**Kick-off: pneumatic centric gripper with four jaws**

Small machine shops are putting robot arms in front of their lathes. They ask us for a catalogue gripper that picks up bar blanks and centres them. We plan on 400 a year.

**Work**
- Round bar of 28 to 35 mm and square bar of 28 to 32 mm, whose end may stand 80 mm above the fingertips.
- All jaws move together, 8 mm each, in 0.04 s.
- At 6 bar, each jaw gives 450 N closing and 475 N opening. The payload is 9 kg at friction 0.1 and safety factor 2. The gripper must stand 8 bar.
- The grip centre repeats within 0.05 mm, over two million grips.
- A snagged blank may pull one jaw along the gripper's axis with 1,500 N.

**Fit**
- At most 140 mm across in any jaw position, 180 mm from robot face to fingertips, and 2.5 kg with fingers.
- The 94 mm adapter has M8 threads on an 82 mm circle at 0, 90, 180 and 270°, and 5 mm pins on an 84 mm circle at 20 and 205°. Its air outlets lie 39.5 mm out at 249.5 and 290.5°. Some customers will use hoses on M7 ports to ISO 16030 instead.
- Customers' own fingers use two M5 screws 17.5 mm apart, each in a 7 H7 locating seat.
- Optional 4 mm switches, magnetic or flush inductive (0.8 mm range), report "gripped" and "open".
- The customer's valves lock the air in if the supply fails.

**Surroundings:** IP40, 5 to 60 °C, oil mist.

**Money:** works cost below 600 euros, and one-off tooling below 15,000 euros.

We machine, grind and assemble in house. Regular suppliers cover castings, forgings, mouldings, sheet work, springs, seals, heat treatment, coatings and electronics.

**Design reasoning**

## What a bar blank does to a jaw

Payload and grip force are one requirement: 4 × 450 N × 0.1 / 2 = 90 N, or 9 kg. At 8 bar the force rises to 600 N a jaw. The bar stands up between the fingers, so that force acts about 98 mm from the middle of the jaw's guide: 600 N × 98 mm = 59 N·m. This couple sizes the guides.

## One piston for four equal jaws

The M8 bolts fix the cylinder. Their 8.4 mm holes on the 82 mm circle start 36.8 mm from the axis, so a 68 mm bore leaves 2.8 mm of wall; 72 mm would leave 0.8 mm. With a 16 mm rod, 6 bar gives 3,632 mm² × 0.6 = 2,179 N opening and 3,431 mm² × 0.6 = 2,059 N closing. I assume that friction takes half.

| Drive | At 8 mm and 450 N a jaw | Verdict |
| --- | --- | --- |
| One cylinder per jaw | 31 mm bore each, before friction | No common centre without an added linkage |
| Piston and bell cranks, 21 and 12 mm arms | Same force ratio, but several joints a jaw | Their play adds up, and 1,600 cranks a year cost money |
| Wedge, 8 mm piston stroke | 515 N ideal, about 257 N left | Too weak |
| **Wedge, 14 mm stroke** | 901 N ideal, about 450 N left | Chosen |
| Wedge, 20 mm stroke | 1,287 N ideal | 43% more air and 12 mm more height for force not asked for |

The ramp lies atan(8/14) = 29.7° from the axis. It does not lock itself, but the customer's valves hold the air, so I leave out a spring, which would take force from one direction. The jaws lie on the diagonals, between the bolts.

## Guides for a 98 mm lever

Fully open, a jaw still has about 37 mm of guide. A plain T-rib in the same 21.5 mm width bears on 6.1 mm: 6 × 59 N·m / (6.1 × 37²) gives 42 MPa. Three ribs a side bear on 13 mm together and bring it to 20 MPa. The housing's rim is 119 mm wide for this; a 112 mm rim would leave 33.5 mm of guide and 24 MPa. So I take three ribs at 4.5 mm pitch, ground steel on hard-anodised aluminium, greased. Each jaw is matched to its slot with 0.005 mm of play a flank over the coat. That tilts a fingertip by about 0.03 mm, and gripping takes it up the same way each time.

## The hook between piston and jaws

A steel cross on the rod ends in four slanted T-shaped lugs, which push the jaws open and pull them shut. Each lug is 9.5 mm wide and 3.4 mm thick, with 0.05 mm of play on each ramp face. That play would take about 0.1 mm of a jaw's stroke, so the piston goes on 0.1 mm × 14 / 8 = 0.2 mm at its opening end. No grinding wheel reaches into the jaw's T-slot. It is broached before hardening, which is cheaper than eroding 1,600 hard jaws a year, and the lugs are ground to suit.

Fully closed, only 4.4 mm of a lug's height is still in its jaw. This makes the lug's root the most stressed place in the gripper.

## Fingers for round and square bar

A 6.5 mm radius groove in each nose takes both shapes. Round bar rests on the groove's edges and square bar puts its corners inside. From closed to open the fingers take 25.0 to 39.6 mm round and 24.3 to 35.6 mm square. The 21 mm width leaves about 0.85 mm between neighbours when closed.

The shank is 19 × 21 mm, less a 10.5 mm screw passage. At 600 N over 68 mm it bends 600 × 68³ / (3 × 71,000 × 10,700) = 0.08 mm, alike on all four.

## Air without hoses

The adapter feeds two ports in the cover, sealed by O-rings. One drilling opens above the piston, the other runs down and enters below it. Both pass the M7 side ports, which are plugged. For hoses, the plugs come out and M5 set screws close the cover's ports. The 4 mm drillings pass 52 cm³ in 0.04 s at a mean 103 m/s. A further M5 port can feed purge air at 0.5 to 1 bar into the wedge's room. Nitrile seals suit oil mist and the temperature range.

## Two ways to sense the grip

Magnets in the piston face two 4.2 mm bores that run right through the body, so a switch can follow the whole stroke and be changed from the finger side. Over the two rear jaws, brackets hold inductive switches 0.5 mm above adjustable steel cams. Until a switch is fitted, a 4 mm blank shuts its seat. The gripper itself has no cables.

## Pieces and processes

At 400 a year, a casting or forging die for the body would eat the tooling budget, so the metal pieces come from bar and sheet. Steel for housing and cover would turn about 0.9 kg into 2.5 kg and break the mass limit. An M8 head at 18 kN presses on 53 mm², or 340 MPa; 6061 would yield at about 275 MPa, hence 7075.

| Piece | Material | Process |
| --- | --- | --- |
| Housing | 7075-T6 | turned, milled, guides broached, hard anodised |
| Cover | 7075-T6 | turned, milled, hard anodised |
| Piston | 7075-T6 | turned, milled, anodised |
| Cover gasket | NBR sheet | die-cut |
| Wedge hook | 16MnCr5 | turned, milled, case-hardened, ground |
| Base jaws, two with a cam slot | 16MnCr5 | milled, broached, case-hardened, ground, blackened |
| Fingers | 7075-T6 | milled, anodised |
| Centring sleeves | 100Cr6 | turned, hardened, ground |
| Centre plate | 5052-H32 | laser-cut, countersunk, anodised |
| Switch cams | 11SMnPb30 | milled, blackened |
| Sensor brackets | 6061-T6 | milled, slit, anodised |

Screws, dowel, switch blanks, magnets, O-rings and port plugs are bought.

## Getting four captive jaws in

Rod seal, dowel and set screws go into the housing first. The wedge then enters from the finger side and is held 14 mm short of mid-stroke, its rod already in its guide. Each jaw slides in from outside; a gate in its lips passes the lug. Pushing the wedge home draws all four in. Piston, screw, gasket and cover follow from the robot side, then centre plate, plugs, cams, brackets, blanks and fingers. Service runs in reverse. Fingers come off with two screws each, without opening the air side.

## Check against the brief

- **Bar sizes:** met, with the ranges above. Round bar touches the groove's edges, which may mark soft stock.
- **Bar 80 mm above the tips:** met, 96 mm to the centre plate.
- **8 mm a jaw:** met, 14.2 × 8 / 14 - 0.1 = 8.0 mm after the lug's play. **0.04 s:** to be tested.
- **450 and 475 N:** to be tested. Guide friction grows with finger length; I estimate that 450 N needs a friction coefficient of about 0.08 or less. Greased guides can lie nearer 0.1, so friction must be measured before release; above 0.08 the wedge needs a longer stroke, which costs height.
- **9 kg:** to be tested. On 33.5 mm of guide, fingers this long might call for about 5 bar in steady work, which would leave 7.5 kg. The guides are 37 mm long to work at 6 bar, as (37 / 33.5)² = 1.22 just covers 6 / 5 = 1.2. Since the 5 bar is a guess, a wear test at 6 bar must confirm that length.
- **8 bar and two million grips:** missed at the lug's root; otherwise to be tested. If only two jaws carry the load, I estimate 775 MPa at the lug's root, against a fatigue limit of 800 MPa or a little more. A broken lug drops the bar, so its root needs a factor of about 1.5, or 530 MPa: jaws and guides must become deeper to hold more of the closed lug, by an amount to be worked out, which may cost height and mass. The model below doesn't have deeper jaws and guides yet, and can't be released without them.
- **0.05 mm repeatability:** to be tested.
- **1,500 N pull:** to be tested. At a fingertip gripping at 8 bar it adds 1,500 N × 22 mm = 33 N·m to the guide's 59 N·m, which makes about 34 MPa with the jaw open, and it brings the inner finger screw to 5 kN.
- **140 mm across:** met, 126 mm with the jaws open; the housing's rim measures 119 mm. **180 mm long:** met, 159 mm, which leaves 21 mm for deeper guides.
- **2.5 kg:** met, estimated at 2.0 kg, of which the wider rim takes about 0.08 kg; that leaves about 0.5 kg for making jaws and guides deeper.
- **Adapter, M7 ports, finger pattern:** met. The 94 mm cover has 8.4 mm bolt holes on 82 mm at 0, 90, 180 and 270°, 5 H7 holes on 84 mm at 20 and 205°, and air ports 39.5 mm out at 249.5 and 290.5°. The side ports are M7 to ISO 16030, and each jaw has two M5 threads 17.5 mm apart in 7 H7 seats.
- **Switches:** to be tested, both types. The inductive type's cam passes at 0.5 mm, within its 0.8 mm range, but the rim of the housing's ledge also lies in front of the switch; a type with 1.2 mm range would see it. If the 0.8 mm type trips on it too, the window must become wider and the bracket must set the switch's depth.
- **Air locked in on failure:** met by the customer's valves; the gripper alone does not hold.
- **IP40:** to be tested. An empty inductive seat would leave a 3.4 mm window open, so every gripper sold without inductive switches has two 4 mm blanks clamped in the brackets. At most 0.7 mm of T-slot shows beside the centre plate.
- **5 to 60 °C, oil mist:** to be tested. The gasket's squeeze is 13 to 27% only with sheet of ±0.05 mm, so sheet is gauged on receipt.
- **600 euros and 15,000 euros tooling:** not costed. Bar stock, the broached T-slot and the laser-cut plate serve them, but piece costs, broaches and the gasket's die must be added up before release.

design.py (build123d, millimetres) builds the pieces and their assembly, and ends with product, the parts list, where each made piece names the folder of its shop programs. Its other words: bodies: what moves as one, the first standing still; joins: how the copies of a body hold; joints: a tree, each at 0 in the pose drawn; stops: copies that meet at the end of a range; loops: pins that close a linkage; cables: drawn only; order: each copy with the way it comes from, and how far; show: about six seconds of the product at work; stands: false if it is held, hung or bolted down; mounted: what a wall, door or bench holds; along: threaded on before the wire is fixed; part_of: the larger machine; carries: the load of its use; yearly: how many are made in a year; spec: the ratings, loads, sizes and flows of such a product; aside: pushed off its place meanwhile; drives: what moves each axis; tools: tool points with their payload; tolerances: datums, sizes and fits that matter, by piece. Part 1 of 2:

FILE: design.py
"""Pneumatic four-jaw centric gripper with a wedge-hook drive and multi-tooth jaw guides.

Heights count from the housing's finger-side face toward the robot. Jaws, fingers, wedge and
piston are drawn at mid-stroke; a jaw's own X axis points outward along its guide.
"""
from math import acos, atan2, cos, degrees, pi, radians, sin, tan

from build123d import *


# Drive
JAW_STROKE = 8
PISTON_STROKE = 14
OVERTRAVEL = 0.2  # the piston goes on so far at its opening end, to make up for the lug's play
PISTON_OPEN = PISTON_STROKE / 2 + OVERTRAVEL  # from mid-stroke to the opening end
RAMP = degrees(atan2(JAW_STROKE, PISTON_STROKE))
RAMP_SLOPE = JAW_STROKE / PISTON_STROKE
BORE_D = 68
ROD_D = 16
BAR_RATED, BAR_MOST = 6, 8
STROKE_SECONDS = 0.04
CLOSING_N, OPENING_N, JAW_PULL_N, PAYLOAD_KG = 450, 475, 1500, 9  # ratings of one jaw, and of the gripper
JAW_ANGLES = (45, 135, 225, 315)
FRONT, REAR = 270, 90

# Housing, outside
FLANGE_D = 119  # reaches the ends of the open jaws, which keeps 37 mm of them guided
DRUM_D = 94
HOUSING_H = 55
FLANGE_TOP = 34
SHELF_Z = 17.5
FLATS = 102
BEVEL_H, BEVEL_ANGLE = 6.5, 30
EDGE = 0.3
NOTCH_X, NOTCH_Y = -56.5, 9
NOTCH_R = 3  # the notch's inside corner keeps the cutter's radius

# Robot face: four M8 bolts from the finger side, whose heads bear on the scallops' floors, and two 5 H7 dowel holes
BOLT_CIRCLE = 82
BOLT_ANGLES = (0, 90, 180, 270)
BOLT_HOLE, BOLT_EDGE = 8.4, 0.4  # ISO 273 fine; the chamfer clears the radius under the head
SCALLOP_W, SCALLOP_EDGE_R = 14.5, 0.8
DOWEL_CIRCLE = 84
ADAPTER_DOWEL, ADAPTER_DOWEL_ANGLES = 5, (20, 205)  # not opposite, so the adapter seats only where the ports meet

# Multi-tooth guide: all twelve flanks of a jaw are ground alike, and share the load
JAW_W, JAW_OVER_RIBS = 15, 21.5
GUIDE_DEPTH = 19
RIBS, RIB_FIRST, RIB_PITCH = 3, 5.5, 4.5
RIB_FLANK = 15
RIB_ROOT, RIB_GAP = 3, 2.35  # slimmer ribs, and a relief groove between them, let the wheel grind the inner flanks
RIB_HEIGHTS = [RIB_FIRST + k * RIB_PITCH for k in range(RIBS)]
GAP_HEIGHTS = [z + RIB_PITCH / 2 for z in RIB_HEIGHTS[:-1]]
RELIEF = 0.2  # between faces that pass without bearing
FLANK_PLAY = 0.018  # each jaw is matched to its guide, and keeps 0.005 a flank over the hard coat
RIB_LEAD = 0.4  # chamfer round the ribs' inner ends

# Cylinder
BORE_FLOOR = 31.8
BORE_LEAD_H, BORE_LEAD_W = 1, 0.4
WELL_D, WELL_FLOOR, BOSS_D = 67, 27.5, 26  # ring-shaped well round the rod boss
POCKET_L, POCKET_W, POCKET_R, POCKET_TOP = 65, 14, 4, 24.5  # room for the wedge
ROD_GROOVE_D, ROD_GROOVE_W, ROD_GROOVE_Z = 19.4, 2.5, 27
ROD_LEAD = 0.5

# Air: side ports M7 to ISO 16030; A opens the jaws, B closes them
PORT_SPREAD = 20.5
PORT_A, PORT_B = FRONT + PORT_SPREAD, FRONT - PORT_SPREAD
PORT_Z = 44.5
PORT_THREAD, PORT_PITCH, PORT_THREAD_DEPTH, PORT_DEPTH = 7, 1, 6.6, 9.3
PORT_SEAT_D, PORT_SEAT_R = 12, 46.5
AIR_D, AIR_R = 4, 39.5  # upright drillings, wide enough for the rated stroke time
AIR_NOTCH_H, SPIGOT_NOTCH_W = 3, 6  # these lead A into the bore
CROSS_Z = 30
CROSS_DEPTH = (FLANGE_D - WELL_D) / 2 + 1
GRUB, GRUB_L, GRUB_SUNK, GRUB_MOUTH = 5, 5, 1, 6.2
GRUB_THREAD_DEPTH = 7.5
PURGE_ANGLE, PURGE_Z, PURGE_END_R = PORT_A - FRONT, 22, 12  # purge port M5
DIRECT_THREAD, DIRECT_RING, DIRECT_CORD = 5, 5, 1.5  # hose-free ports
DIRECT_SEAT_D, DIRECT_SEAT_H = 7.8, 1.15  # the seat grips its ring until the adapter is on
PLUG_HEAD_D, PLUG_HEAD_H, PLUG_KEY = 12, 3, 4
PLUG_L = 6
PLUG_RING_D, PLUG_RING_H = 11.5, 1

# Cover and gasket
COVER_H = 6
SPIGOT_H, SPIGOT_BORE, SPIGOT_PLAY = 2, 60, 0.04
HEAD_ROOM_D, HEAD_ROOM_H = 16, 3.7  # takes the piston screw's head when the jaws are shut
GASKET_H, GASKET_SEAT_H, GASKET_SEAT_W = 1, 0.8, 41
GASKET_BAND = 0.05  # plus or minus, on the thickness: precision nitrile sheet of 70 Shore A, fitted dry
GASKET_SEAT_BAND = 0.03  # plus or minus, on the seat's depth
GASKET_HOLE = 5.4  # the squeezed rubber bulges into these air holes without throttling them
GASKET_TAB_W = GASKET_SEAT_W - 2 * RELIEF  # the seat's walls clock the tab
GASKET_BORE = BORE_D - 0.5  # stretched over the cover's spigot, which centres and holds it
GASKET_D, GASKET_SEAT_D, GASKET_WINDOW = 73.4, 76.4, (17.4, BOLT_HOLE)  # the squeezed rubber spreads into seat and window
GASKET_SEAT_R = 1.5
GASKET_REACH = DRUM_D / 2 - RELIEF
COVER_SCREW, COVER_SCREW_L, COVER_SCREW_CIRCLE = 5, 16, 81
SCREW_SUNK = 0.1
DOWEL_D, DOWEL_L, DOWEL_IN, DOWEL_ANGLE = 4, 10, 6.5, 160  # clocks the cover, and is shut in by it
DOWEL_SLIP, DOWEL_ROOM = 4.1, 4  # its blind hole in the cover

# Piston
PISTON_PLAY = 0.3  # the rod guides the piston, and only its seal touches the bore
PISTON_HUB = BORE_FLOOR + PISTON_OPEN
PISTON_TOP = HOUSING_H - SPIGOT_H - PISTON_STROKE / 2
PISTON_RIM = PISTON_HUB + 0.5
SKIRT_D, SKIRT_H, RECESS_D = 65, 3, 28
PISTON_RING, PISTON_CORD, PISTON_GROOVE_D, PISTON_GROOVE_W = 63, 2.5, 63.7, 3.2  # the ring is stretched a little, and squeezed between groove and bore
PISTON_GROOVE_Z = (PISTON_RIM + PISTON_TOP) / 2
ROD_SEAT_H, ROD_PLAY, ROD_CORD = 5, 0.05, 2
TANG_D, TANG_H, TANG_FLAT = 15.4, 1.5, 6.5  # the rod's end has a flat that keys the magnets to the switch slots
KEY_D, KEY_FLAT, KEY_R = TANG_D + 0.3, TANG_FLAT + 0.05, 1.5  # its pocket in the piston
PAD_D, PAD_H = 20, 1  # under the screw's head
PISTON_SCREW, PISTON_SCREW_L, PISTON_HOLE = 8, 16, 8.4  # the head's flat underside doesn't pull the piston off its pilot
ROD_END_RING, ROD_END_CORD = 9, 1.5
ROD_END_SEAT_D, ROD_END_SEAT_H = 11.8, 1.15  # the seat in the piston grips this ring
MAGNET_D, MAGNET_H, MAGNET_R, MAGNET_PLAY = 6, 4, 27.5, 0.1  # about 4.7 mT at the switch slots

# Wedge hook: sizes across the ramp count outward from the jaw's slanted inner face
HOOK_X = 12  # where that face meets the housing's face; the centre plate covers the T-slot but for 0.7 mm with the jaws fully open
LIP_T, LUG_T, CORE_GAP = 3.5, 3.5, 0.3
LUG_W, NECK_W, LUG_SIDE_PLAY = 9.5, 4, 0.15
SLOT_W, SLOT_NECK_W = LUG_W + 2 * LUG_SIDE_PLAY, NECK_W + 2 * LUG_SIDE_PLAY
LUG_PLAY = 0.05  # the jaw's T-slot is broached before hardening, not eroded after it, and the lug is ground to suit
LIP_ROOT_R, HOOK_R = 1, 0.5  # radius where a lip hangs on the jaw's wall, and in the hook's other inside corners
LUG_INNER_EDGE, LUG_OUTER_EDGE, LIP_EDGE = 0.8, 0.5, 0.35  # chamfers that clear those radii
LUG_LEAD, LUG_LEAD_H = 0.4, 1  # leads a lug under the lips
LIP_START, GATE_R = 4.2, 1.5  # below this height the lips are cut away: a gate that lets the jaw slide onto its lug
WEDGE_D, WEDGE_H, WEDGE_CORNER_R = 59, 9.5, 4.5
PLATE_GAP = 0.4  # the fingers pass the centre plate by so much, and the wedge by the overtravel less
WEDGE_LOW = PLATE_GAP + PISTON_STROKE / 2
WEDGE_TOP = WEDGE_LOW + WEDGE_H
ROD_END = PISTON_HUB + ROD_SEAT_H
PILOT_TOP = ROD_END - TANG_H

# Centre plate
PLATE_D, PLATE_T = 51, 1.5
PLATE_FLATS = 47
PLATE_SCREW, PLATE_SCREW_L, PLATE_SCREW_R, PLATE_HOLE = 2.5, 6, 21, 3.4

# Base jaw; its finger face has two M5 threads with 7 H7 sleeve seats
JAW_END, JAW_EDGE = 55.5, 0.5
JAW_NOSE, PAD_X = 13.7, 28
JAW_BACK = GUIDE_DEPTH - RELIEF
SEAT_Z = -PLATE_T - PLATE_GAP
FINGER_SCREW_X = (33, 50.5)
FINGER_SCREW, FINGER_SCREW_L, FINGER_GRIP = 5, 16, 7
SLEEVE_D, SLEEVE_BORE, SLEEVE_L, SLEEVE_PLAY, SLEEVE_SEAT_H = 7, 5.3, 3.8, 0.02, 2

# Finger
FINGER_W, FINGER_L = 21, 96
FINGER_IN, FINGER_BACK, FOOT_END, FOOT_H = 26, 45, 58, 18
FOOT_R, KNEE_R, THROAT_R, NOSE_R = 6, 10, 5.5, 5
TIP_BACK, TIP_SLOPE, TIP_EDGE_R, FOOT_EDGE_R = 26.3, 47, 1, 1
NOSE_X, NOSE_H, NOSE_BEVEL_W, NOSE_BEVEL_H = 14.7, 20.5, 2.3, 4
GRIP_R = 6.5
COUNTERBORE_D = 10.5
FINGER_EDGE = 0.4
TIP_Z = SEAT_Z - FINGER_L
HANG = -TIP_Z  # the housing's face above the fingertips

# Sensing at the two rear jaws: seats for 4 mm inductive switches, and 4 mm round slots for magnetic ones
SENSED_ANGLES = JAW_ANGLES[:2]
SENSOR_D, SENSOR_R, SENSOR_HOLE = 4, 50.5, 4.2
SENSOR_WINDOW, SENSOR_LEDGE = 3.4, 0.3  # an inductive switch stops on this ledge, 0.5 over its cam
BLANK_L = 28  # a blank shuts each seat until a switch is fitted, and stands out of its bracket to be pulled
SWITCH_ANGLES = (REAR - PORT_SPREAD, REAR + PORT_SPREAD)
SWITCH_R = 41  # the bores run right through: a 22 mm switch goes in from either face and follows the whole stroke
SWITCH_ENTRY_D, SWITCH_ENTRY_H = 4.5, 24  # wider from the finger side
SWITCH_SLIT, SWITCH_SLIT_Z = 3, 26  # the slit passes its key and cable, down to this height
CAM_L, CAM_W, CAM_FOOT_W = 8.5, 6, 9
CAM_NOSE_L = 4  # the solid target of a flush switch with 0.8 mm of range (IEC 60947-5-2)
CAM_SLOT_X, CAM_SLOT_H, CAM_LIP = 44, 4.5, 1.5  # T-slot in the jaw's back, open at the outer end
CAM_FLOOR = JAW_BACK - CAM_SLOT_H
CAM_H, CAM_FOOT_H = CAM_SLOT_H - RELIEF, CAM_SLOT_H - CAM_LIP - RELIEF
CAM_SCREW, CAM_SCREW_L = 2.5, 3  # its key goes down through the bracket while the switch is out
CAM_SCREW_X = JAW_STROKE / 2  # beside the nose: the jaw moves on so far to bring it under the key
CAM_X = (SENSOR_R, SENSOR_R - JAW_STROKE / 2)  # set for "gripped" and "open"
CAM_TURNS = (180, 0)  # the screw lies inward of the nose in the closed half of the stroke, and outward in the open half
BRACKET_IN, BRACKET_OUT, BRACKET_Y, BRACKET_H = 47.3, 55.5, (-16, 9.5), 11
BRACKET_SCREW, BRACKET_SCREW_L, BRACKET_SCREWS = 3, 16, ((51.2, -5.5), (50.2, -12))
SLIT_X, SLIT_W, CLAMP_Y, CLAMP_SCREW, CLAMP_SCREW_L = 51.5, 1, 6, 2.5, 8

# Metric threads: pitch, and the clearance hole of ISO 273
PITCH = {2.5: 0.45, 3: 0.5, 5: 0.8, 8: 1.25}
CLEARANCE = {2.5: 2.9, 3: 3.4, 5: 5.5}
SUNK_HEAD = 2.24  # ISO 10642 head, in diameters
POINT = tan(radians(31))  # a drill's point, in radii
REAMED, REAMER_ROOM = 0.2, 0.5  # what a reamer takes, and the drilled hole left under it

ON_FLOOR = (Align.CENTER, Align.CENTER, Align.MIN)
RAMP_PLANE = Plane(origin=(HOOK_X, 0, 0), x_dir=(0, -1, 0), z_dir=(sin(radians(RAMP)), 0, cos(radians(RAMP))))
SLANT_PLANE = Plane(origin=RAMP_PLANE.origin, x_dir=RAMP_PLANE.z_dir, z_dir=RAMP_PLANE.y_dir)  # the jaw's inner face; X runs up the ramp
FAR = 150


def polar(r, angle):
    return r * cos(radians(angle)), r * sin(radians(angle))


def turned(x, y, angle):
    return x * cos(radians(angle)) - y * sin(radians(angle)), x * sin(radians(angle)) + y * cos(radians(angle))


def upward(places, z):
    """Seats on a face that looks toward the robot."""
    return [Pos(x, y, z) for x, y in places]


def downward(places, z):
    """Seats on a face that looks toward the fingers."""
    return [Pos(x, y, z) * Rot(180, 0, 0) for x, y in places]


def radial(angle, r, z):
    """A seat that looks outward."""
    return Rot(0, 0, angle) * Pos(r, 0, z) * Rot(0, 90, 0)


def core(d):
    """The tap drill for a coarse thread."""
    return round(d - PITCH[d] + 0.02, 1) if d > 3 else d - PITCH[d]


def thread_depths(d, engaged):
    """Depth of the thread, and of its core hole, for a screw that goes in so far."""
    thread = round(engaged + 1.5 * PITCH[d] + 0.1, 1)
    return thread, round(thread + 1.5 * PITCH[d] + 0.2, 1)


def drilled(d, depth):
    """A blind hole with the drill's point, down from z = 0."""
    with BuildPart() as hole:
        with BuildSketch(Plane.XZ):
            Polygon((0, 0), (0, -depth - POINT * d / 2), (d / 2, -depth), (d / 2, 0), align=None)
        revolve(axis=Axis.Z)
    return hole.part


def tapped(d, thread, depth):
    """A blind tapped hole, down from z = 0."""
    core_hole = drilled(core(d), depth)
    with BuildPart() as hole:
        add(core_hole)
        Hole(d / 2, thread, mode=Mode.ADD)
        split(bisect_by=Plane.XY, keep=Keep.BOTTOM)
    return hole.part


def rib_half(w, play=0.0):
    """Half a rib's thickness, w from the jaw's middle."""
    return RIB_ROOT / 2 - (w - JAW_W / 2) * tan(radians(RIB_FLANK)) - play


def guide_section(low, high, relief=0.0, play=0.0):
    """Corners (across, height) of a jaw's section, or of its guide slot."""
    root, tip = JAW_W / 2 + relief, JAW_OVER_RIBS / 2 + relief
    side = [(root, low)]
    for z in RIB_HEIGHTS:
        side += [(w, z + way * rib_half(w, play)) for w, way in ((root, -1), (tip, -1), (tip, 1), (root, 1))]
    side.append((root, high))
    return side + [(-w, z) for w, z in reversed(side)]


def up_ramp(z, across):
    """How far up the ramp a point of that height lies, so far out from the jaw's slanted face."""
    return (z + across * sin(radians(RAMP))) / cos(radians(RAMP))


def ramp_x(z, across):
    """How far that point lies from the gripper's axis."""
    return HOOK_X + RAMP_SLOPE * z + across / cos(radians(RAMP))


def finger_outline():
    """Corners (outward, height, radius) of a finger's side."""
    knee = TIP_Z + (FINGER_BACK - TIP_BACK) * tan(radians(TIP_SLOPE))
    return [(FINGER_IN, SEAT_Z, 0), (FINGER_IN, TIP_Z + NOSE_H, THROAT_R), (NOSE_X + NOSE_BEVEL_W, TIP_Z + NOSE_H, 0),
            (NOSE_X, TIP_Z + NOSE_H - NOSE_BEVEL_H, NOSE_R), (NOSE_X, TIP_Z + NOSE_BEVEL_H, NOSE_R), (NOSE_X + NOSE_BEVEL_W, TIP_Z, 0),
            (TIP_BACK, TIP_Z, TIP_EDGE_R), (FINGER_BACK, knee, KNEE_R), (FINGER_BACK, SEAT_Z - FOOT_H, FOOT_R),
            (FOOT_END, SEAT_Z - FOOT_H, FOOT_EDGE_R), (FOOT_END, SEAT_Z, 0)]


COVER_TOP = HOUSING_H + COVER_H
BOLTS = [polar(BOLT_CIRCLE / 2, a) for a in BOLT_ANGLES]
COVER_SCREWS = [polar(COVER_SCREW_CIRCLE / 2, a) for a in JAW_ANGLES]
ADAPTER_DOWELS = [polar(DOWEL_CIRCLE / 2, a) for a in ADAPTER_DOWEL_ANGLES]
DOWEL = polar(DOWEL_CIRCLE / 2, DOWEL_ANGLE)
AIR_A, AIR_B = polar(AIR_R, PORT_A), polar(AIR_R, PORT_B)
PLATE_SCREWS = [(PLATE_SCREW_R, 0), (-PLATE_SCREW_R, 0)]
SENSORS = [polar(SENSOR_R, a) for a in SENSED_ANGLES]
BRACKET_HOLES = [turned(x, y, a) for a in SENSED_ANGLES for x, y in BRACKET_SCREWS]
SWITCHES = [polar(SWITCH_R, a) for a in SWITCH_ANGLES]
MAGNETS = [polar(MAGNET_R, a) for a in SWITCH_ANGLES]
FINGER_SCREWS = [(x, 0) for x in FINGER_SCREW_X]
COVER_THREAD = thread_depths(COVER_SCREW, COVER_SCREW_L - COVER_H + SCREW_SUNK)
PLATE_THREAD = thread_depths(PLATE_SCREW, PLATE_SCREW_L - PLATE_T)
BRACKET_THREAD = thread_depths(BRACKET_SCREW, BRACKET_SCREW_L - BRACKET_H)
FINGER_THREAD = thread_depths(FINGER_SCREW, FINGER_SCREW_L - FINGER_GRIP)
ROD_THREAD = thread_depths(PISTON_SCREW, PISTON_SCREW_L - (PISTON_TOP + PAD_H - ROD_END))
OUTER_RAMP, INNER_RAMP = LIP_T + LUG_T - LUG_PLAY, LIP_T + LUG_PLAY
LEAD_X, LEAD_Y = ramp_x(WEDGE_TOP, INNER_RAMP) + LUG_LEAD - LUG_LEAD_H, NECK_W / 2 + HOOK_R
TANG_ANGLE = REAR - JAW_ANGLES[0]  # the wedge's own X axis lies along the first guide


def switch_slots(top, slit_end):
    """The two round slots for magnetic switches, up from z = 0; their slits open toward the rear."""
    with BuildPart() as slots:
        with Locations(*SWITCHES):
            Cylinder(SENSOR_HOLE / 2, top, align=ON_FLOOR)
        with BuildSketch(Plane.XZ.offset(-SWITCHES[0][1])):
            for x, _ in SWITCHES:
                SlotCenterPoint((x, top), (x, slit_end + SWITCH_SLIT / 2), SWITCH_SLIT)
        extrude(amount=-SWITCH_R)
    return slots.part


def t_slot():
    """Section of the jaw's T-slot: X across the jaw, Y outward from its slanted face."""
    neck, wall, floor = SLOT_NECK_W / 2, SLOT_W / 2, LIP_T + LUG_T
    side = [(neck, -1), (neck, LIP_T - LIP_EDGE), (neck + LIP_EDGE, LIP_T), (wall, LIP_T), (wall, floor)]
    with BuildSketch() as slot:
        Polygon(*side, *[(-w, n) for w, n in reversed(side)], align=None)
        for across, r in ((LIP_T, LIP_ROOT_R), (floor, HOOK_R)):
            fillet([slot.vertices().sort_by_distance((w, across, 0))[0] for w in (wall, -wall)], r)
    return slot.sketch


def lug_lead():
    """A V-shaped cut with a round end, along Y from the origin."""
    with BuildPart() as lead:
        with BuildSketch(Plane.XZ):
            Polygon((0, -LUG_LEAD_H), (LUG_LEAD_H, 0), (-LUG_LEAD_H, 0), align=None)
        extrude(amount=-LUG_W / 2)
        Cone(0, LUG_LEAD_H, LUG_LEAD_H, align=(Align.CENTER, Align.CENTER, Align.MAX))
    return lead.part


def gasket_outline(d, width, reach, corner):
    """A full disc over the bore, with a tab under the ports that runs out to the radius reach."""
    with BuildSketch() as outline:
        Rectangle(width, FAR, align=(Align.CENTER, Align.MAX))
        Circle(reach, mode=Mode.INTERSECT)
        Circle(d / 2)
        if corner:
            fillet(outline.vertices().filter_by(lambda v: v.Y < 0 and Vector(v).length < DRUM_D / 2 - 1), corner)
    return outline.sketch


def make_housing():
    slots = switch_slots(HOUSING_H, SWITCH_SLIT_Z)
    with BuildPart() as housing:
        # Stepped body, cylinder bore, and the rod's guide with its seal groove
        with BuildSketch(Plane.XZ):
            rod, bore, drum, flange = ROD_D / 2, BORE_D / 2, DRUM_D / 2, FLANGE_D / 2
            Polygon((rod, 0), (flange, 0), (flange, FLANGE_TOP - EDGE), (flange - EDGE, FLANGE_TOP),
                    (drum, FLANGE_TOP), (drum, HOUSING_H - EDGE), (drum - EDGE, HOUSING_H), (bore + BORE_LEAD_W, HOUSING_H),
                    (bore, HOUSING_H - BORE_LEAD_H), (bore, BORE_FLOOR), (rod + EDGE, BORE_FLOOR), (rod, BORE_FLOOR - EDGE), align=None)
            with Locations((rod, ROD_GROOVE_Z)):
                Rectangle((ROD_GROOVE_D - ROD_D) / 2, ROD_GROOVE_W, align=Align.MIN, mode=Mode.SUBTRACT)
            with Locations((BOSS_D / 2, WELL_FLOOR)):
                Rectangle((WELL_D - BOSS_D) / 2, BORE_FLOOR - WELL_FLOOR, align=Align.MIN, mode=Mode.SUBTRACT)
        revolve(axis=Axis.Z)

        # Four bevelled flats, each with a scallop and a bolt hole
        for angle in BOLT_ANGLES:
            with BuildSketch(Plane.XZ.rotated((0, 0, angle))):
                Polygon((FLATS / 2 - BEVEL_H * tan(radians(BEVEL_ANGLE)), 0), (FLANGE_D, 0), (FLANGE_D, SHELF_Z),
                        (FLATS / 2, SHELF_Z), (FLATS / 2, BEVEL_H), align=None)
            extrude(amount=FLANGE_D / 2, both=True, mode=Mode.SUBTRACT)
        with BuildSketch() as scallops:
            Rectangle(FAR, FAR)
            Rectangle(FLATS, FLATS, mode=Mode.SUBTRACT)
            with PolarLocations(BOLT_CIRCLE / 2 + SCALLOP_W / 2, len(BOLT_ANGLES)):
                SlotCenterToCenter(SCALLOP_W, SCALLOP_W)
            fillet(scallops.vertices().filter_by(lambda v: FLATS / 2 < Vector(v).length < FLANGE_D / 2), SCALLOP_EDGE_R)
        extrude(amount=SHELF_Z, mode=Mode.SUBTRACT)
        with Locations(*downward(BOLTS, SHELF_Z)):
            CounterSinkHole(BOLT_HOLE / 2, BOLT_HOLE / 2 + BOLT_EDGE, counter_sink_angle=90)

        # Chamfers along the scallops' mouths and the flange's free edges
        with BuildSketch():
            with PolarLocations(BOLT_CIRCLE / 2 + SCALLOP_W / 2, len(BOLT_ANGLES)):
                SlotCenterToCenter(SCALLOP_W, SCALLOP_W + 2 * EDGE)
        extrude(amount=2 * EDGE, taper=45, mode=Mode.SUBTRACT)
        span = degrees(acos(FLATS / FLANGE_D))
        for angle in BOLT_ANGLES:
            with BuildSketch(Plane.XZ.rotated((0, 0, angle - span))):
                Polygon((flange - 2 * EDGE, SHELF_Z - EDGE), (flange + EDGE, SHELF_Z - EDGE), (flange + EDGE, SHELF_Z + 2 * EDGE), align=None)
            revolve(axis=Axis.Z, revolution_arc=2 * span, mode=Mode.SUBTRACT)

        # Notch in the flange's rim
        with BuildSketch(Plane.XY.offset(SHELF_Z)):
            with Locations((NOTCH_X, NOTCH_Y)):
                RectangleRounded(FLANGE_D / 4, FLANGE_D / 4, NOTCH_R, align=(Align.MAX, Align.MIN))
        extrude(amount=FLANGE_TOP - SHELF_Z, mode=Mode.SUBTRACT)

        # Two crossing toothed guides, and the wedge's pocket above them
        for angle in JAW_ANGLES[:2]:
            with BuildSketch(Plane.YZ.rotated((0, 0, angle))):
                Polygon(*guide_section(-1, GUIDE_DEPTH, RELIEF), align=None)
            extrude(amount=FLANGE_D, both=True, mode=Mode.SUBTRACT)
        with BuildSketch():
            for angle in JAW_ANGLES[:2]:
                RectangleRounded(POCKET_L, POCKET_W, POCKET_R, rotation=angle)
        extrude(amount=POCKET_TOP, mode=Mode.SUBTRACT)
        with Locations((0, 0, POCKET_TOP)):
            Cone(ROD_D / 2 + ROD_LEAD, ROD_D / 2, ROD_LEAD, align=ON_FLOOR, mode=Mode.SUBTRACT)

        # Side ports: seat, thread and core hole
        with Locations(*[radial(a, PORT_SEAT_R, PORT_Z) for a in (PORT_A, PORT_B)]):
            Cylinder(PORT_SEAT_D / 2, PLUG_HEAD_H, align=ON_FLOOR, mode=Mode.SUBTRACT)
            Hole(PORT_THREAD / 2, PORT_THREAD_DEPTH)
            Hole((PORT_THREAD - PORT_PITCH) / 2, PORT_DEPTH)

        # Air A: down to its side port, and through a notch into the room above the piston
        with Locations(*upward([AIR_A], HOUSING_H)):
            Hole(AIR_D / 2, HOUSING_H - PORT_Z)
        with BuildSketch(Plane.XY.offset(HOUSING_H)):
            SlotCenterPoint(polar(BORE_D / 2, PORT_A), AIR_A, AIR_D)
        extrude(amount=-AIR_NOTCH_H, mode=Mode.SUBTRACT)

        # Air B: down through its side port to the cross drilling, which opens below the piston
        with Locations(*upward([AIR_B], HOUSING_H)):
            add(drilled(AIR_D, HOUSING_H - CROSS_Z), mode=Mode.SUBTRACT)
        cross, purge = radial(PORT_B, FLANGE_D / 2, CROSS_Z), radial(PURGE_ANGLE, FLANGE_D / 2, PURGE_Z)
        for seat, depth in ((cross, CROSS_DEPTH), (purge, FLANGE_D / 2 - PURGE_END_R)):
            with Locations(seat):
                add(tapped(GRUB, GRUB_THREAD_DEPTH, depth), mode=Mode.SUBTRACT)
                CounterSinkHole(GRUB / 2, GRUB_MOUTH / 2, GRUB_SUNK, 90)

        # Threads and dowel hole for the cover, threads for the centre plate
        with Locations(*upward(COVER_SCREWS, HOUSING_H)):
            add(tapped(COVER_SCREW, *COVER_THREAD), mode=Mode.SUBTRACT)
        with Locations(*upward([DOWEL], HOUSING_H)):
            CounterSinkHole(DOWEL_D / 2, DOWEL_D / 2 + EDGE, DOWEL_IN, 90)
            add(drilled(DOWEL_D - REAMED, DOWEL_IN + REAMER_ROOM), mode=Mode.SUBTRACT)
        with Locations(*downward(PLATE_SCREWS, 0)):
            add(tapped(PLATE_SCREW, *PLATE_THREAD), mode=Mode.SUBTRACT)

        # Seats and windows for the inductive switches, threads for their brackets, and the switch slots
        with Locations(*upward(SENSORS, FLANGE_TOP)):
            CounterBoreHole(SENSOR_WINDOW / 2, SENSOR_HOLE / 2, FLANGE_TOP - GUIDE_DEPTH - SENSOR_LEDGE, FLANGE_TOP - GUIDE_DEPTH + 1)
        with Locations(*upward(BRACKET_HOLES, FLANGE_TOP)):
            add(tapped(BRACKET_SCREW, *BRACKET_THREAD), mode=Mode.SUBTRACT)
        add(slots, mode=Mode.SUBTRACT)
        with Locations(*downward(SWITCHES, 0)):
            add(drilled(SWITCH_ENTRY_D, SWITCH_ENTRY_H), mode=Mode.SUBTRACT)
            CounterSinkHole(SWITCH_ENTRY_D / 2, SWITCH_ENTRY_D / 2 + EDGE, 1, 90)
    return housing.part


def make_cover():
    """Its underside is z = 0."""
    slots = switch_slots(COVER_H, -SWITCH_SLIT)
    with BuildPart() as cover:
        # Disc, with a spigot ring that centres it and stops the piston
        with BuildSketch(Plane.XZ):
            drum, spigot = DRUM_D / 2, (BORE_D - SPIGOT_PLAY) / 2
            Polygon((0, 0), (SPIGOT_BORE / 2, 0), (SPIGOT_BORE / 2, -SPIGOT_H), (spigot - EDGE, -SPIGOT_H), (spigot, EDGE - SPIGOT_H),
                    (spigot, 0), (drum - EDGE, 0), (drum, EDGE), (drum, COVER_H - EDGE), (drum - EDGE, COVER_H), (0, COVER_H), align=None)
        revolve(axis=Axis.Z)
        with Locations(*downward([(0, 0)], 0)):
            Hole(HEAD_ROOM_D / 2, HEAD_ROOM_H)

        # The gasket's seat locates it and limits its squeeze
        outline = gasket_outline(GASKET_SEAT_D, GASKET_SEAT_W, DRUM_D, 0)
        with BuildSketch():
            add(outline)
            Circle(spigot, mode=Mode.SUBTRACT)
        extrude(amount=GASKET_SEAT_H, mode=Mode.SUBTRACT)

        # Air A passes the spigot
        with BuildSketch():
            with Locations(polar(BORE_D / 2, PORT_A)):
                Rectangle(3 * (BORE_D - SPIGOT_BORE) / 2, SPIGOT_NOTCH_W, rotation=PORT_A)
        extrude(amount=-SPIGOT_H, mode=Mode.SUBTRACT)

        with Locations(*upward(BOLTS, COVER_H)):
            CounterSinkHole(BOLT_HOLE / 2, BOLT_HOLE / 2 + EDGE, counter_sink_angle=90)
        with Locations(*upward(COVER_SCREWS, COVER_H)):
            CounterSinkHole(CLEARANCE[COVER_SCREW] / 2, SUNK_HEAD * COVER_SCREW / 2 + SCREW_SUNK, counter_sink_angle=90)
        with Locations(*upward(ADAPTER_DOWELS, COVER_H)):
            CounterSinkHole(ADAPTER_DOWEL / 2, ADAPTER_DOWEL / 2 + EDGE, counter_sink_angle=90)
        with Locations(*downward([DOWEL], 0)):
            Hole(DOWEL_SLIP / 2, DOWEL_ROOM)

        # Hose-free ports: an O-ring seat, and a thread that takes a set screw when the side ports are used
        with Locations(*upward([AIR_A, AIR_B], COVER_H)):
            CounterBoreHole(DIRECT_THREAD / 2, DIRECT_SEAT_D / 2, DIRECT_SEAT_H)
        add(slots, mode=Mode.SUBTRACT)
    return cover.part


def make_gasket():
    outline = gasket_outline(GASKET_D, GASKET_TAB_W, GASKET_REACH, GASKET_SEAT_R)
    with BuildPart() as gasket:
        with BuildSketch():
            add(outline)
            Circle(GASKET_BORE / 2, mode=Mode.SUBTRACT)
            with Locations(AIR_A, AIR_B):
                Circle(GASKET_HOLE / 2, mode=Mode.SUBTRACT)
            with Locations(polar(BOLT_CIRCLE / 2, FRONT)):
                SlotOverall(*GASKET_WINDOW, mode=Mode.SUBTRACT)
        extrude(amount=GASKET_H)
    return gasket.part


def make_piston():
    with BuildPart() as piston:
        # Disc with its seal groove, and the pilot bore for the rod
        with BuildSketch(Plane.XZ):
            rim, low = (BORE_D - PISTON_PLAY) / 2, PISTON_HUB - SKIRT_H
            Polygon((0, PILOT_TOP), (ROD_D / 2, PILOT_TOP), (ROD_D / 2, PISTON_HUB + EDGE), (ROD_D / 2 + EDGE, PISTON_HUB),
                    (RECESS_D / 2, PISTON_HUB), (RECESS_D / 2, low), (SKIRT_D / 2 - EDGE, low), (SKIRT_D / 2, low + EDGE),
                    (SKIRT_D / 2, PISTON_RIM), (rim - EDGE, PISTON_RIM), (rim, PISTON_RIM + EDGE), (rim, PISTON_TOP - EDGE),
                    (rim - EDGE, PISTON_TOP), (PAD_D / 2, PISTON_TOP), (PAD_D / 2, PISTON_TOP + PAD_H), (0, PISTON_TOP + PAD_H), align=None)
            with Locations((PISTON_GROOVE_D / 2, PISTON_GROOVE_Z)):
                Rectangle(PISTON_CORD, PISTON_GROOVE_W, align=(Align.MIN, Align.CENTER), mode=Mode.SUBTRACT)
        revolve(axis=Axis.Z)

        # Keyed pocket for the rod's end; its flat lies on the magnets' side
        with BuildSketch(Plane.XY.offset(PILOT_TOP)) as key:
            Circle(KEY_D / 2)
            with Locations((0, KEY_FLAT)):
                Rectangle(KEY_D, KEY_D, align=(Align.CENTER, Align.MIN), mode=Mode.SUBTRACT)
            fillet(key.vertices().group_by(Axis.Y)[-1], KEY_R)
        extrude(amount=TANG_H, mode=Mode.SUBTRACT)
        with Locations(*downward([(0, 0)], ROD_END)):
            CounterBoreHole(PISTON_HOLE / 2, ROD_END_SEAT_D / 2, ROD_END_SEAT_H)
        with Locations((0, 0, PISTON_TOP + PAD_H)):
            CounterSinkHole(PISTON_HOLE / 2, PISTON_HOLE / 2 + BOLT_EDGE, 1, 90)
        with Locations(*upward(MAGNETS, PISTON_TOP)):
            Hole((MAGNET_D + MAGNET_PLAY) / 2, MAGNET_H + RELIEF)
    return piston.part


def make_wedge():
    """A cross on the piston rod; each arm ends in a slanted T-shaped lug."""
    lead = lug_lead()
    with BuildPart() as wedge:
        with BuildSketch(Plane.XY.offset(WEDGE_LOW)) as cross:
            Rectangle(FAR, LUG_W)
            Rectangle(LUG_W, FAR)
            fillet(cross.vertices().sort_by_distance((0, 0, 0))[:4], WEDGE_CORNER_R)
            Circle(WEDGE_D / 2, mode=Mode.INTERSECT)
        extrude(amount=WEDGE_H)

        # The outer ramp pushes a jaw open; two grooves take the jaw's lips, which the lug pulls shut
        for angle in BOLT_ANGLES:
            with BuildSketch(Plane(Rot(0, 0, angle) * RAMP_PLANE.location)):
                with Locations((0, OUTER_RAMP)):
                    Rectangle(2 * LUG_W, LUG_W, align=(Align.CENTER, Align.MIN))
                for side in (1, -1):
                    with Locations((side * (NECK_W + LUG_W) / 2, -CORE_GAP)):
                        RectangleRounded(LUG_W, CORE_GAP + INNER_RAMP, HOOK_R, align=(Align.CENTER, Align.MIN))
                    for across, edge in ((INNER_RAMP, LUG_INNER_EDGE), (OUTER_RAMP, LUG_OUTER_EDGE)):
                        with Locations((side * LUG_W / 2, across)):
                            RegularPolygon(edge, 4)
            extrude(amount=WEDGE_D, mode=Mode.SUBTRACT)
            with Locations(*[Rot(0, 0, angle) * Pos(LEAD_X, side * LEAD_Y, WEDGE_TOP) * Rot(0, 0, 90 - side * 90) for side in (1, -1)]):
                add(lead, mode=Mode.SUBTRACT)

        # Rod: a lead-in for its seal and the piston's pilot bore, the keyed end, and the screw's thread
        with BuildSketch(Plane.XZ):
            rod, tang = (ROD_D - ROD_PLAY) / 2, TANG_D / 2
            Polygon((0, WEDGE_TOP), (rod, WEDGE_TOP), (rod, PILOT_TOP - ROD_LEAD), (tang, PILOT_TOP), (tang, ROD_END - EDGE),
                    (tang - EDGE, ROD_END), (0, ROD_END), align=None)
        revolve(axis=Axis.Z)
        with BuildSketch(Plane.XZ.rotated((0, 0, TANG_ANGLE))):
            Polygon((TANG_FLAT, PILOT_TOP - RELIEF), (ROD_D, PILOT_TOP - RELIEF), (ROD_D, ROD_END), (TANG_FLAT - EDGE, ROD_END),
                    (TANG_FLAT, ROD_END - EDGE), align=None)
        extrude(amount=ROD_D, both=True, mode=Mode.SUBTRACT)
        with Locations((0, 0, ROD_END)):
            add(tapped(PISTON_SCREW, *ROD_THREAD), mode=Mode.SUBTRACT)
    return wedge.part


def make_jaw():
    slot = t_slot()
    with BuildPart() as jaw:
        with BuildSketch(Plane.YZ):
            Polygon(*guide_section(SEAT_Z, JAW_BACK, 0, FLANK_PLAY), align=None)
        extrude(amount=JAW_END)
        chamfer(jaw.faces().sort_by(Axis.X)[-1].edges().sort_by(Axis.Z)[-1], JAW_EDGE)

        # Slanted inner face; its chamfer leads the ribs into the guide, and keeps their ends from scraping it
        split(bisect_by=SLANT_PLANE, keep=Keep.TOP)
        chamfer(jaw.faces().filter_by(SLANT_PLANE)[0].edges(), RIB_LEAD)

        # Relief grooves at the roots of the ground flanks
        with Locations(*[(0, side * JAW_W, z) for side in (1, -1) for z in GAP_HEIGHTS]):
            Box(FAR, JAW_W, RIB_GAP, mode=Mode.SUBTRACT)

        # The inner end is blunt, and stepped down to pass the centre plate
        split(bisect_by=Plane.YZ.offset(JAW_NOSE), keep=Keep.TOP)
        with Locations((PAD_X, 0, RELIEF)):
            Box(PAD_X, JAW_OVER_RIBS, PLATE_T * 2, align=(Align.MAX, Align.CENTER, Align.MAX), mode=Mode.SUBTRACT)

        # T-slot for the wedge's lug, and the gate at its lower end
        extrude(RAMP_PLANE * slot, amount=JAW_END, both=True, mode=Mode.SUBTRACT)
        with BuildSketch(SLANT_PLANE):
            with Locations((up_ramp(LIP_START, LIP_T), 0)):
                RectangleRounded(JAW_OVER_RIBS, SLOT_W, GATE_R, align=(Align.MAX, Align.CENTER))
        extrude(amount=LIP_T + LIP_ROOT_R, mode=Mode.SUBTRACT)

        with Locations(*downward(FINGER_SCREWS, SEAT_Z)):
            CounterSinkHole(SLEEVE_D / 2, SLEEVE_D / 2 + EDGE, SLEEVE_SEAT_H, 90)
            add(tapped(FINGER_SCREW, *FINGER_THREAD), mode=Mode.SUBTRACT)
    return jaw.part


def make_slotted_jaw():
    """A base jaw with a T-slot in its back; the cam slides in from outside, and no end wall passes the switch."""
    plain = make_jaw()
    with BuildPart() as jaw:
        add(plain)
        for width, height in ((CAM_W, CAM_SLOT_H), (CAM_FOOT_W, CAM_SLOT_H - CAM_LIP)):
            with BuildSketch(Plane.XY.offset(CAM_FLOOR)):
                SlotCenterPoint((JAW_END, 0), (CAM_SLOT_X, 0), width + RELIEF)
            extrude(amount=height, mode=Mode.SUBTRACT)
    return jaw.part


def make_finger():
    corners = finger_outline()
    with BuildPart() as finger:
        with BuildSketch(Plane.XZ) as side:
            Polygon(*[(x, z) for x, z, _ in corners], align=None)
            for x, z, r in corners:
                if r:
                    fillet(side.vertices().sort_by_distance((x, z, 0))[0], r)
        extrude(amount=FINGER_W / 2, both=True)
        sides = finger.faces().sort_by(Axis.Y)
        chamfer(sides[0].edges() + sides[-1].edges(), FINGER_EDGE)

        # Round groove in the nose: it takes the work, or the corner of square stock
        with Locations((NOSE_X, 0, TIP_Z)):
            Cylinder(GRIP_R, NOSE_H, align=ON_FLOOR, mode=Mode.SUBTRACT)

        # Screw holes, counterbored from the tip; the inner one runs through the whole shank
        with Locations(*downward(FINGER_SCREWS, TIP_Z)):
            CounterBoreHole(CLEARANCE[FINGER_SCREW] / 2, COUNTERBORE_D / 2, FINGER_L - FINGER_GRIP)
        with Locations(*upward(FINGER_SCREWS, SEAT_Z)):
            CounterSinkHole(SLEEVE_D / 2, SLEEVE_D / 2 + EDGE, SLEEVE_SEAT_H, 90)
            Hole((SLEEVE_D - REAMED) / 2, SLEEVE_SEAT_H + REAMER_ROOM)
    return finger.part


def make_sleeve():
    with BuildPart() as sleeve:
        Cylinder((SLEEVE_D - SLEEVE_PLAY) / 2, SLEEVE_L, align=ON_FLOOR)
        chamfer(sleeve.edges().filter_by(GeomType.CIRCLE), EDGE)
        Hole(SLEEVE_BORE / 2)
    return sleeve.part


def make_plate():
    """Its face toward the fingers is z = 0; four flats clear the jaws' raised seats."""
    with BuildPart() as plate:
        with BuildSketch():
            Circle(PLATE_D / 2)
            Rectangle(PLATE_FLATS, PLATE_FLATS, rotation=JAW_ANGLES[0], mode=Mode.INTERSECT)
        extrude(amount=PLATE_T)
        with Locations(*downward(PLATE_SCREWS, 0)):
            CounterSinkHole(PLATE_HOLE / 2, SUNK_HEAD * PLATE_SCREW / 2, counter_sink_angle=90)
    return plate.part


def make_cam():
    """A T-shaped slider whose nose trips an inductive switch; a set screw in its foot jacks it up against the slot's lips."""
    with BuildPart() as cam:
        with Locations(((CAM_L - CAM_NOSE_L) / 2, 0)):
            Box(CAM_L, CAM_FOOT_W, CAM_FOOT_H, align=ON_FLOOR)
        Box(CAM_NOSE_L, CAM_W, CAM_H, align=ON_FLOOR)
        with Locations((CAM_SCREW_X, 0)):
            Hole(CAM_SCREW / 2)
    return cam.part


def make_bracket():
    """A slit clamp for a 4 mm smooth-barrel inductive switch or its blank; it follows the drum."""
    with BuildPart() as bracket:
        with BuildSketch():
            with Locations((0, BRACKET_Y[0])):
                Rectangle(BRACKET_OUT, BRACKET_Y[1] - BRACKET_Y[0], align=Align.MIN)
            Circle(BRACKET_IN, mode=Mode.SUBTRACT)
            with Locations((SENSOR_R, 0)):
                Circle(SENSOR_D / 2, mode=Mode.SUBTRACT)
            with Locations((SLIT_X, 0)):
                Rectangle(SLIT_W, BRACKET_Y[1], align=(Align.CENTER, Align.MIN), mode=Mode.SUBTRACT)
            with Locations(*BRACKET_SCREWS):
                Circle(CLEARANCE[BRACKET_SCREW] / 2, mode=Mode.SUBTRACT)
        extrude(amount=BRACKET_H)
        with Locations(Pos(0, CLAMP_Y, 0) * radial(0, BRACKET_OUT, BRACKET_H / 2)):
            Hole(CLAMP_SCREW / 2)
            CounterSinkHole(CLEARANCE[CLAMP_SCREW] / 2, SUNK_HEAD * CLAMP_SCREW / 2, BRACKET_OUT - SLIT_X, 90)
    return bracket.part


# Bought parts
def key_socket(across, depth):
    with BuildPart() as socket:
        with BuildSketch():
            RegularPolygon(across / 2, 6, major_radius=False)
        extrude(amount=-depth)
    return socket.part


def make_screw(d, length, head, key, key_depth):
    """A socket screw; head is its outline (radius, height) from the shank to the top."""
    tip, top = PITCH[d] * 0.7, head[-1][1]
    socket = key_socket(key, key_depth)
    with BuildPart() as screw:
        with BuildSketch(Plane.XZ):
            Polygon((0, -length), (d / 2 - tip, -length), (d / 2, tip - length), *head, (0, top), align=None)
        revolve(axis=Axis.Z)
        with Locations((0, 0, top)):
            add(socket, mode=Mode.SUBTRACT)
    return screw.part


def make_cap_screw(d, length):
    r, key = {3: (2.75, 2.5), 5: (4.25, 4)}[d]
    return make_screw(d, length, [(d / 2, 0), (r, 0), (r, 0.9 * d), (r - 0.1 * d, d)], key, 0.55 * d)


def make_sunk_screw(d, length):
    r, key = SUNK_HEAD * d / 2, {2.5: 1.5, 5: 3}[d]
    return make_screw(d, length, [(d / 2, d / 2 - r), (r, 0)], key, 0.44 * d)


def make_button_screw(d, length):
    r, height, key = {8: (7, 4.4, 5)}[d]
    return make_screw(d, length, [(d / 2, 0), (r, 0), (r, 0.15 * height), (0.9 * r, 0.4 * height), (0.45 * r, height)], key, 0.35 * d)


def make_set_screw(d, length):
    return make_screw(d, length, [(d / 2, -EDGE), (d / 2 - EDGE, 0)], {2.5: 1.3, 5: 2.5}[d], 0.4 * length)


def make_plug():
    socket = key_socket(PLUG_KEY, PLUG_HEAD_H)
    with BuildPart() as plug:
        Cylinder(PLUG_HEAD_D / 2, PLUG_HEAD_H, align=ON_FLOOR)
        fillet(plug.edges().sort_by(Axis.Z)[-1], 2 * EDGE)
        Cylinder(PORT_THREAD / 2, PLUG_L, align=(Align.CENTER, Align.CENTER, Align.MAX))
        chamfer(plug.edges().sort_by(Axis.Z)[0], PORT_PITCH / 2)
        with Locations((0, 0, PLUG_HEAD_H)):
            add(socket, mode=Mode.SUBTRACT)
    return plug.part


def make_plug_ring():
    with BuildPart() as ring:
        Cylinder(PLUG_RING_D / 2, PLUG_RING_H, align=ON_FLOOR)
        Hole(PORT_THREAD / 2 + 0.1)
    return ring.part


def make_o_ring(bore, cord):
    with BuildPart() as ring:
        Torus((bore + cord) / 2, cord / 2)
    return ring.part


def make_pin(d, length, edge):
    with BuildPart() as pin:
        Cylinder(d / 2, length, align=ON_FLOOR)
        chamfer(pin.edges().filter_by(GeomType.CIRCLE), edge)
    return pin.part

if __name__ == "__main__":
    body = Pos(0, 0, HANG)
    guides = [body * Rot(0, 0, a) for a in JAW_ANGLES]
    sensed, plain = guides[:len(SENSED_ANGLES)], guides[len(SENSED_ANGLES):]
    cams = [guide * Pos(x, 0, CAM_FLOOR) * Rot(0, 0, turn) for guide, x, turn in zip(sensed, CAM_X, CAM_TURNS)]
    jaw, slotted_jaw, finger, sleeve = make_jaw(), make_slotted_jaw(), make_finger(), make_sleeve()
    cam, cam_screw, bracket = make_cam(), make_set_screw(CAM_SCREW, CAM_SCREW_L), make_bracket()
    plug, plug_ring, set_screw = make_plug(), make_plug_ring(), make_set_screw(GRUB, GRUB_L)
    cover_screw, plate_screw = make_sunk_screw(COVER_SCREW, COVER_SCREW_L), make_sunk_screw(PLATE_SCREW, PLATE_SCREW_L)
    finger_screw = make_cap_screw(FINGER_SCREW, FINGER_SCREW_L)
    bracket_screw, clamp_screw = make_cap_screw(BRACKET_SCREW, BRACKET_SCREW_L), make_sunk_screw(CLAMP_SCREW, CLAMP_SCREW_L)
    direct_ring, magnet = make_o_ring(DIRECT_RING, DIRECT_CORD), make_pin(MAGNET_D, MAGNET_H, 0.15)
    blank = make_pin(SENSOR_D, BLANK_L, 0.2)
    assembly = Compound(children=[
        body * make_housing(),  # Housing-1
        body * Pos(0, 0, HOUSING_H) * make_cover(),  # Cover-1
        body * Pos(0, 0, HOUSING_H) * make_gasket(),  # Cover gasket-1
        *[body * at * cover_screw for at in upward(COVER_SCREWS, COVER_TOP - SCREW_SUNK)],  # Cover screw
        body * Pos(*DOWEL, HOUSING_H - DOWEL_IN) * make_pin(DOWEL_D, DOWEL_L, 0.4),  # Dowel-1
        *[body * at * direct_ring for at in upward([AIR_A, AIR_B], COVER_TOP - DIRECT_SEAT_H + DIRECT_CORD / 2)],  # Port O-ring
        *[body * radial(a, PORT_SEAT_R, PORT_Z) * plug_ring for a in (PORT_A, PORT_B)],  # Plug sealing ring
        *[body * radial(a, PORT_SEAT_R + PLUG_RING_H, PORT_Z) * plug for a in (PORT_A, PORT_B)],  # Port plug
        body * radial(PORT_B, FLANGE_D / 2 - GRUB_SUNK, CROSS_Z) * set_screw,  # Set screw-1
        body * radial(PURGE_ANGLE, FLANGE_D / 2 - GRUB_SUNK, PURGE_Z) * set_screw,  # Set screw-2
        body * Pos(0, 0, ROD_GROOVE_Z + ROD_GROOVE_W / 2) * make_o_ring(ROD_D - 0.5, ROD_CORD),  # Rod seal-1
        body * make_piston(),  # Piston-1
        body * Pos(0, 0, PISTON_GROOVE_Z) * make_o_ring((PISTON_GROOVE_D + BORE_D) / 2 - PISTON_CORD, PISTON_CORD),  # Piston seal-1
        body * Pos(0, 0, ROD_END + ROD_END_SEAT_H / 2) * make_o_ring(ROD_END_RING, ROD_END_CORD),  # Rod end seal-1
        body * Pos(0, 0, PISTON_TOP + PAD_H) * make_button_screw(PISTON_SCREW, PISTON_SCREW_L),  # Piston screw-1
        *[body * at * magnet for at in upward(MAGNETS, PISTON_TOP - MAGNET_H - RELIEF)],  # Magnet
        guides[0] * make_wedge(),  # Wedge hook-1
        *[guide * slotted_jaw for guide in sensed],  # Slotted base jaw
        *[guide * jaw for guide in plain],  # Base jaw
        *[guide * at * sleeve for guide in guides for at in upward(FINGER_SCREWS, SEAT_Z - SLEEVE_L / 2)],  # Centring sleeve
        *[guide * finger for guide in guides],  # Finger
        *[guide * at * finger_screw for guide in guides for at in downward(FINGER_SCREWS, SEAT_Z - FINGER_GRIP)],  # Finger screw
        body * Pos(0, 0, -PLATE_T) * make_plate(),  # Centre plate-1
        *[body * at * plate_screw for at in downward(PLATE_SCREWS, -PLATE_T)],  # Plate screw
        *[at * Pos(0, 0, RELIEF) * cam for at in cams],  # Switch cam
        *[at * Pos(CAM_SCREW_X, 0, CAM_SCREW_L) * cam_screw for at in cams],  # Cam screw
        *[guide * Pos(0, 0, FLANGE_TOP) * bracket for guide in sensed],  # Sensor bracket
        *[guide * Pos(SENSOR_R, 0, GUIDE_DEPTH + SENSOR_LEDGE) * blank for guide in sensed],  # Switch blank
        *[body * at * bracket_screw for at in upward(BRACKET_HOLES, FLANGE_TOP + BRACKET_H)],  # Bracket screw
        *[guide * Pos(0, CLAMP_Y, 0) * radial(0, BRACKET_OUT, FLANGE_TOP + BRACKET_H / 2) * clamp_screw for guide in sensed],  # Clamp screw
    ])


def copies(name, count):
    return [f"{name}-{k + 1}" for k in range(count)]


def place(r, angle, z):
    return [*polar(r, angle), HANG + z]


def outward(angle, length=1):
    return [*polar(length, angle), 0]


def jaw_body(k):
    """Jaw k with all that rides on it."""
    pair = (2 * k - 1, 2 * k)
    cam = [f"Switch cam-{k}", f"Cam screw-{k}"] if k <= len(SENSED_ANGLES) else []
    return [BASE_JAWS[k - 1], f"Finger-{k}", *[f"Centring sleeve-{n}" for n in pair], *[f"Finger screw-{n}" for n in pair], *cam]


UP, DOWN = [0, 0, 1], [0, 0, -1]
JAWS = list(enumerate(JAW_ANGLES, 1))
BASE_JAWS = copies("Slotted base jaw", 2) + copies("Base jaw", 2)
PISTON_AREA = pi / 4 * BORE_D ** 2
PISTON_FORCE = round(PISTON_AREA * BAR_RATED / 10)
GRIP_Z = TIP_Z + NOSE_H / 2
LUG_Z = WEDGE_LOW + WEDGE_H / 2
LUG_R = ramp_x(LUG_Z, LIP_T + LUG_T / 2)
WEDGE_CLEAR = WEDGE_TOP - SEAT_Z + RELIEF
GASKET_LAND = polar((BORE_D + GASKET_D) / 4, REAR)
ANODISED, BRIGHT = "#a08c70 anodised aluminium", "#e6e6ea anodised aluminium"

product = {
    "name": "Pneumatic four-jaw centric gripper",
    "yearly": 400,
    "pieces": {
        "Housing": {"folder": "housing", "material": "aluminium 7075-T6", "finish": ANODISED},
        "Cover": {"folder": "cover", "material": "aluminium 7075-T6", "finish": ANODISED},
        "Cover gasket": {"folder": "cover_gasket", "material": "rubber NBR", "finish": "#3a2a20 rubber"},
        "Piston": {"folder": "piston", "material": "aluminium 7075-T6", "finish": ANODISED},
        "Wedge hook": {"folder": "wedge_hook", "material": "case-hardening steel 16MnCr5", "finish": "steel"},
        "Base jaw": {"folder": "base_jaw", "material": "case-hardening steel 16MnCr5", "finish": "blackened steel"},
        "Slotted base jaw": {"folder": "slotted_base_jaw", "material": "case-hardening steel 16MnCr5", "finish": "blackened steel"},
        "Finger": {"folder": "finger", "material": "aluminium 7075-T6", "finish": BRIGHT},
        "Centring sleeve": {"folder": "centring_sleeve", "material": "bearing steel 100Cr6", "finish": "steel"},
        "Centre plate": {"folder": "centre_plate", "material": "aluminium 5052-H32", "finish": BRIGHT},
        "Switch cam": {"folder": "switch_cam", "material": "free-cutting steel 11SMnPb30", "finish": "blackened steel"},
        "Sensor bracket": {"folder": "sensor_bracket", "material": "aluminium 6061-T6", "finish": "black anodised aluminium"},
        "Cover screw": {"bought": f"ISO10642 M{COVER_SCREW}x{COVER_SCREW_L}"},
        "Piston screw": {"bought": f"ISO7380 M{PISTON_SCREW}x{PISTON_SCREW_L}"},
        "Plate screw": {"bought": f"ISO10642 M{PLATE_SCREW}x{PLATE_SCREW_L}"},
        "Finger screw": {"bought": f"ISO4762 M{FINGER_SCREW}x{FINGER_SCREW_L}", "finish": "blackened steel"},
        "Bracket screw": {"bought": f"ISO4762 M{BRACKET_SCREW}x{BRACKET_SCREW_L}"},
        "Clamp screw": {"bought": f"ISO10642 M{CLAMP_SCREW}x{CLAMP_SCREW_L}"},
        "Cam screw": {"bought": f"ISO4026 M{CAM_SCREW}x{CAM_SCREW_L}"},
        "Set screw": {"bought": f"ISO4026 M{GRUB}x{GRUB_L}", "finish": "steel"},
        "Dowel": {"bought": f"ISO2338 {DOWEL_D}x{DOWEL_L}"},
        "Switch blank": {"bought": f"ISO2338 {SENSOR_D}x{BLANK_L}"},
        "Magnet": {"bought": f"MAGNET {MAGNET_D}x{MAGNET_H}"},
        "Piston seal": {"bought": f"ORING {PISTON_RING}x{PISTON_CORD}", "material": "rubber NBR"},
        "Rod seal": {"bought": f"ORING {ROD_D - 0.5}x{ROD_CORD}", "material": "rubber NBR"},
        "Rod end seal": {"bought": f"ORING {ROD_END_RING}x{ROD_END_CORD}", "material": "rubber NBR"},
        "Port O-ring": {"bought": f"ORING {DIRECT_RING}x{DIRECT_CORD}", "material": "rubber NBR"},
        "Port plug": {"bought": f"hexagon socket blanking plug M{PORT_THREAD} for ISO 16030 ports", "material": "steel", "finish": "zinc steel", "grams": 4,
                      "threads": [{"male": True, "d": PORT_THREAD, "pitch": PORT_PITCH, "from": [0, 0, 0], "to": [0, 0, -PLUG_L]}]},
        "Plug sealing ring": {"bought": f"flat sealing ring for M{PORT_THREAD} ports", "material": "aluminium", "finish": "aluminium", "grams": 0.15},
    },
    "bodies": {
        "housing": ["Housing-1"],
        "piston": ["Piston-1", "Piston seal-1", "Rod end seal-1", "Piston screw-1", "Wedge hook-1", *copies("Magnet", 2)],
        **{f"jaw {k}": jaw_body(k) for k, _ in JAWS},
    },
    # The screws of cover, plate, brackets and fingers get low-strength threadlocker, which is not listed
    "joins": [*[[magnet, "Piston-1", "glue"] for magnet in copies("Magnet", 2)],
              *[[screw, "Housing-1", "glue"] for screw in copies("Set screw", 2)], ["Piston screw-1", "Wedge hook-1", "glue"],
              *[[ring, "Cover-1", "press"] for ring in copies("Port O-ring", 2)],
              *[[f"Switch blank-{k}", f"Sensor bracket-{k}", "press"] for k in (1, 2)],
              ["Rod end seal-1", "Piston-1", "press"], ["Cover gasket-1", "Cover-1", "press"]],
    # The piston's positive way is toward the fingers, and opens the jaws
    "joints": [
        {"name": "piston", "type": "slide", "on": "housing", "moves": "piston", "at": place(0, 0, PISTON_GROOVE_Z), "axis": DOWN,
         "range": [-PISTON_STROKE / 2, PISTON_OPEN]},
        *[{"name": f"jaw {k}", "type": "slide", "on": "housing", "moves": f"jaw {k}", "at": place(FINGER_SCREW_X[0], a, RIB_HEIGHTS[1]),
           "axis": outward(a), "range": [-JAW_STROKE / 2, PISTON_OPEN * RAMP_SLOPE]} for k, a in JAWS],
    ],
    "stops": [{"joint": "piston", "at": -PISTON_STROKE / 2, "between": ["Piston-1", "Cover-1"]},
              {"joint": "piston", "at": PISTON_OPEN, "between": ["Piston-1", "Housing-1"]}],
    # Each lug of the wedge runs in the slanted slot of its jaw
    "loops": [{"type": "slot", "between": [f"jaw {k}", "piston"], "at": place(LUG_R, a, LUG_Z), "axis": outward(a + 90),
               "along": [*polar(sin(radians(RAMP)), a), cos(radians(RAMP))]} for k, a in JAWS],
    # Rated at 6 bar, peak at 8 bar; ramp and guide friction leave about half of the ideal force at the fingertips
    "drives": [{"joint": "piston", "by": ["Housing-1", "Piston-1"], "rated": PISTON_FORCE,
                "peak": round(PISTON_AREA * BAR_MOST / 10), "speed": (PISTON_STROKE + OVERTRAVEL) / STROKE_SECONDS}],
    "tools": [{"on": "Finger-1", "at": place(0, 0, GRIP_Z), "payload_kg": PAYLOAD_KG}],
    # Supply: compressed air of 2 to 8 bar from a 5/2 valve and a holding valve outside, through the hose-free ports A and B.
    # There is no electric rail: the 24 V switches for the brackets and slots are options, with cables of their own.
    "cables": [],
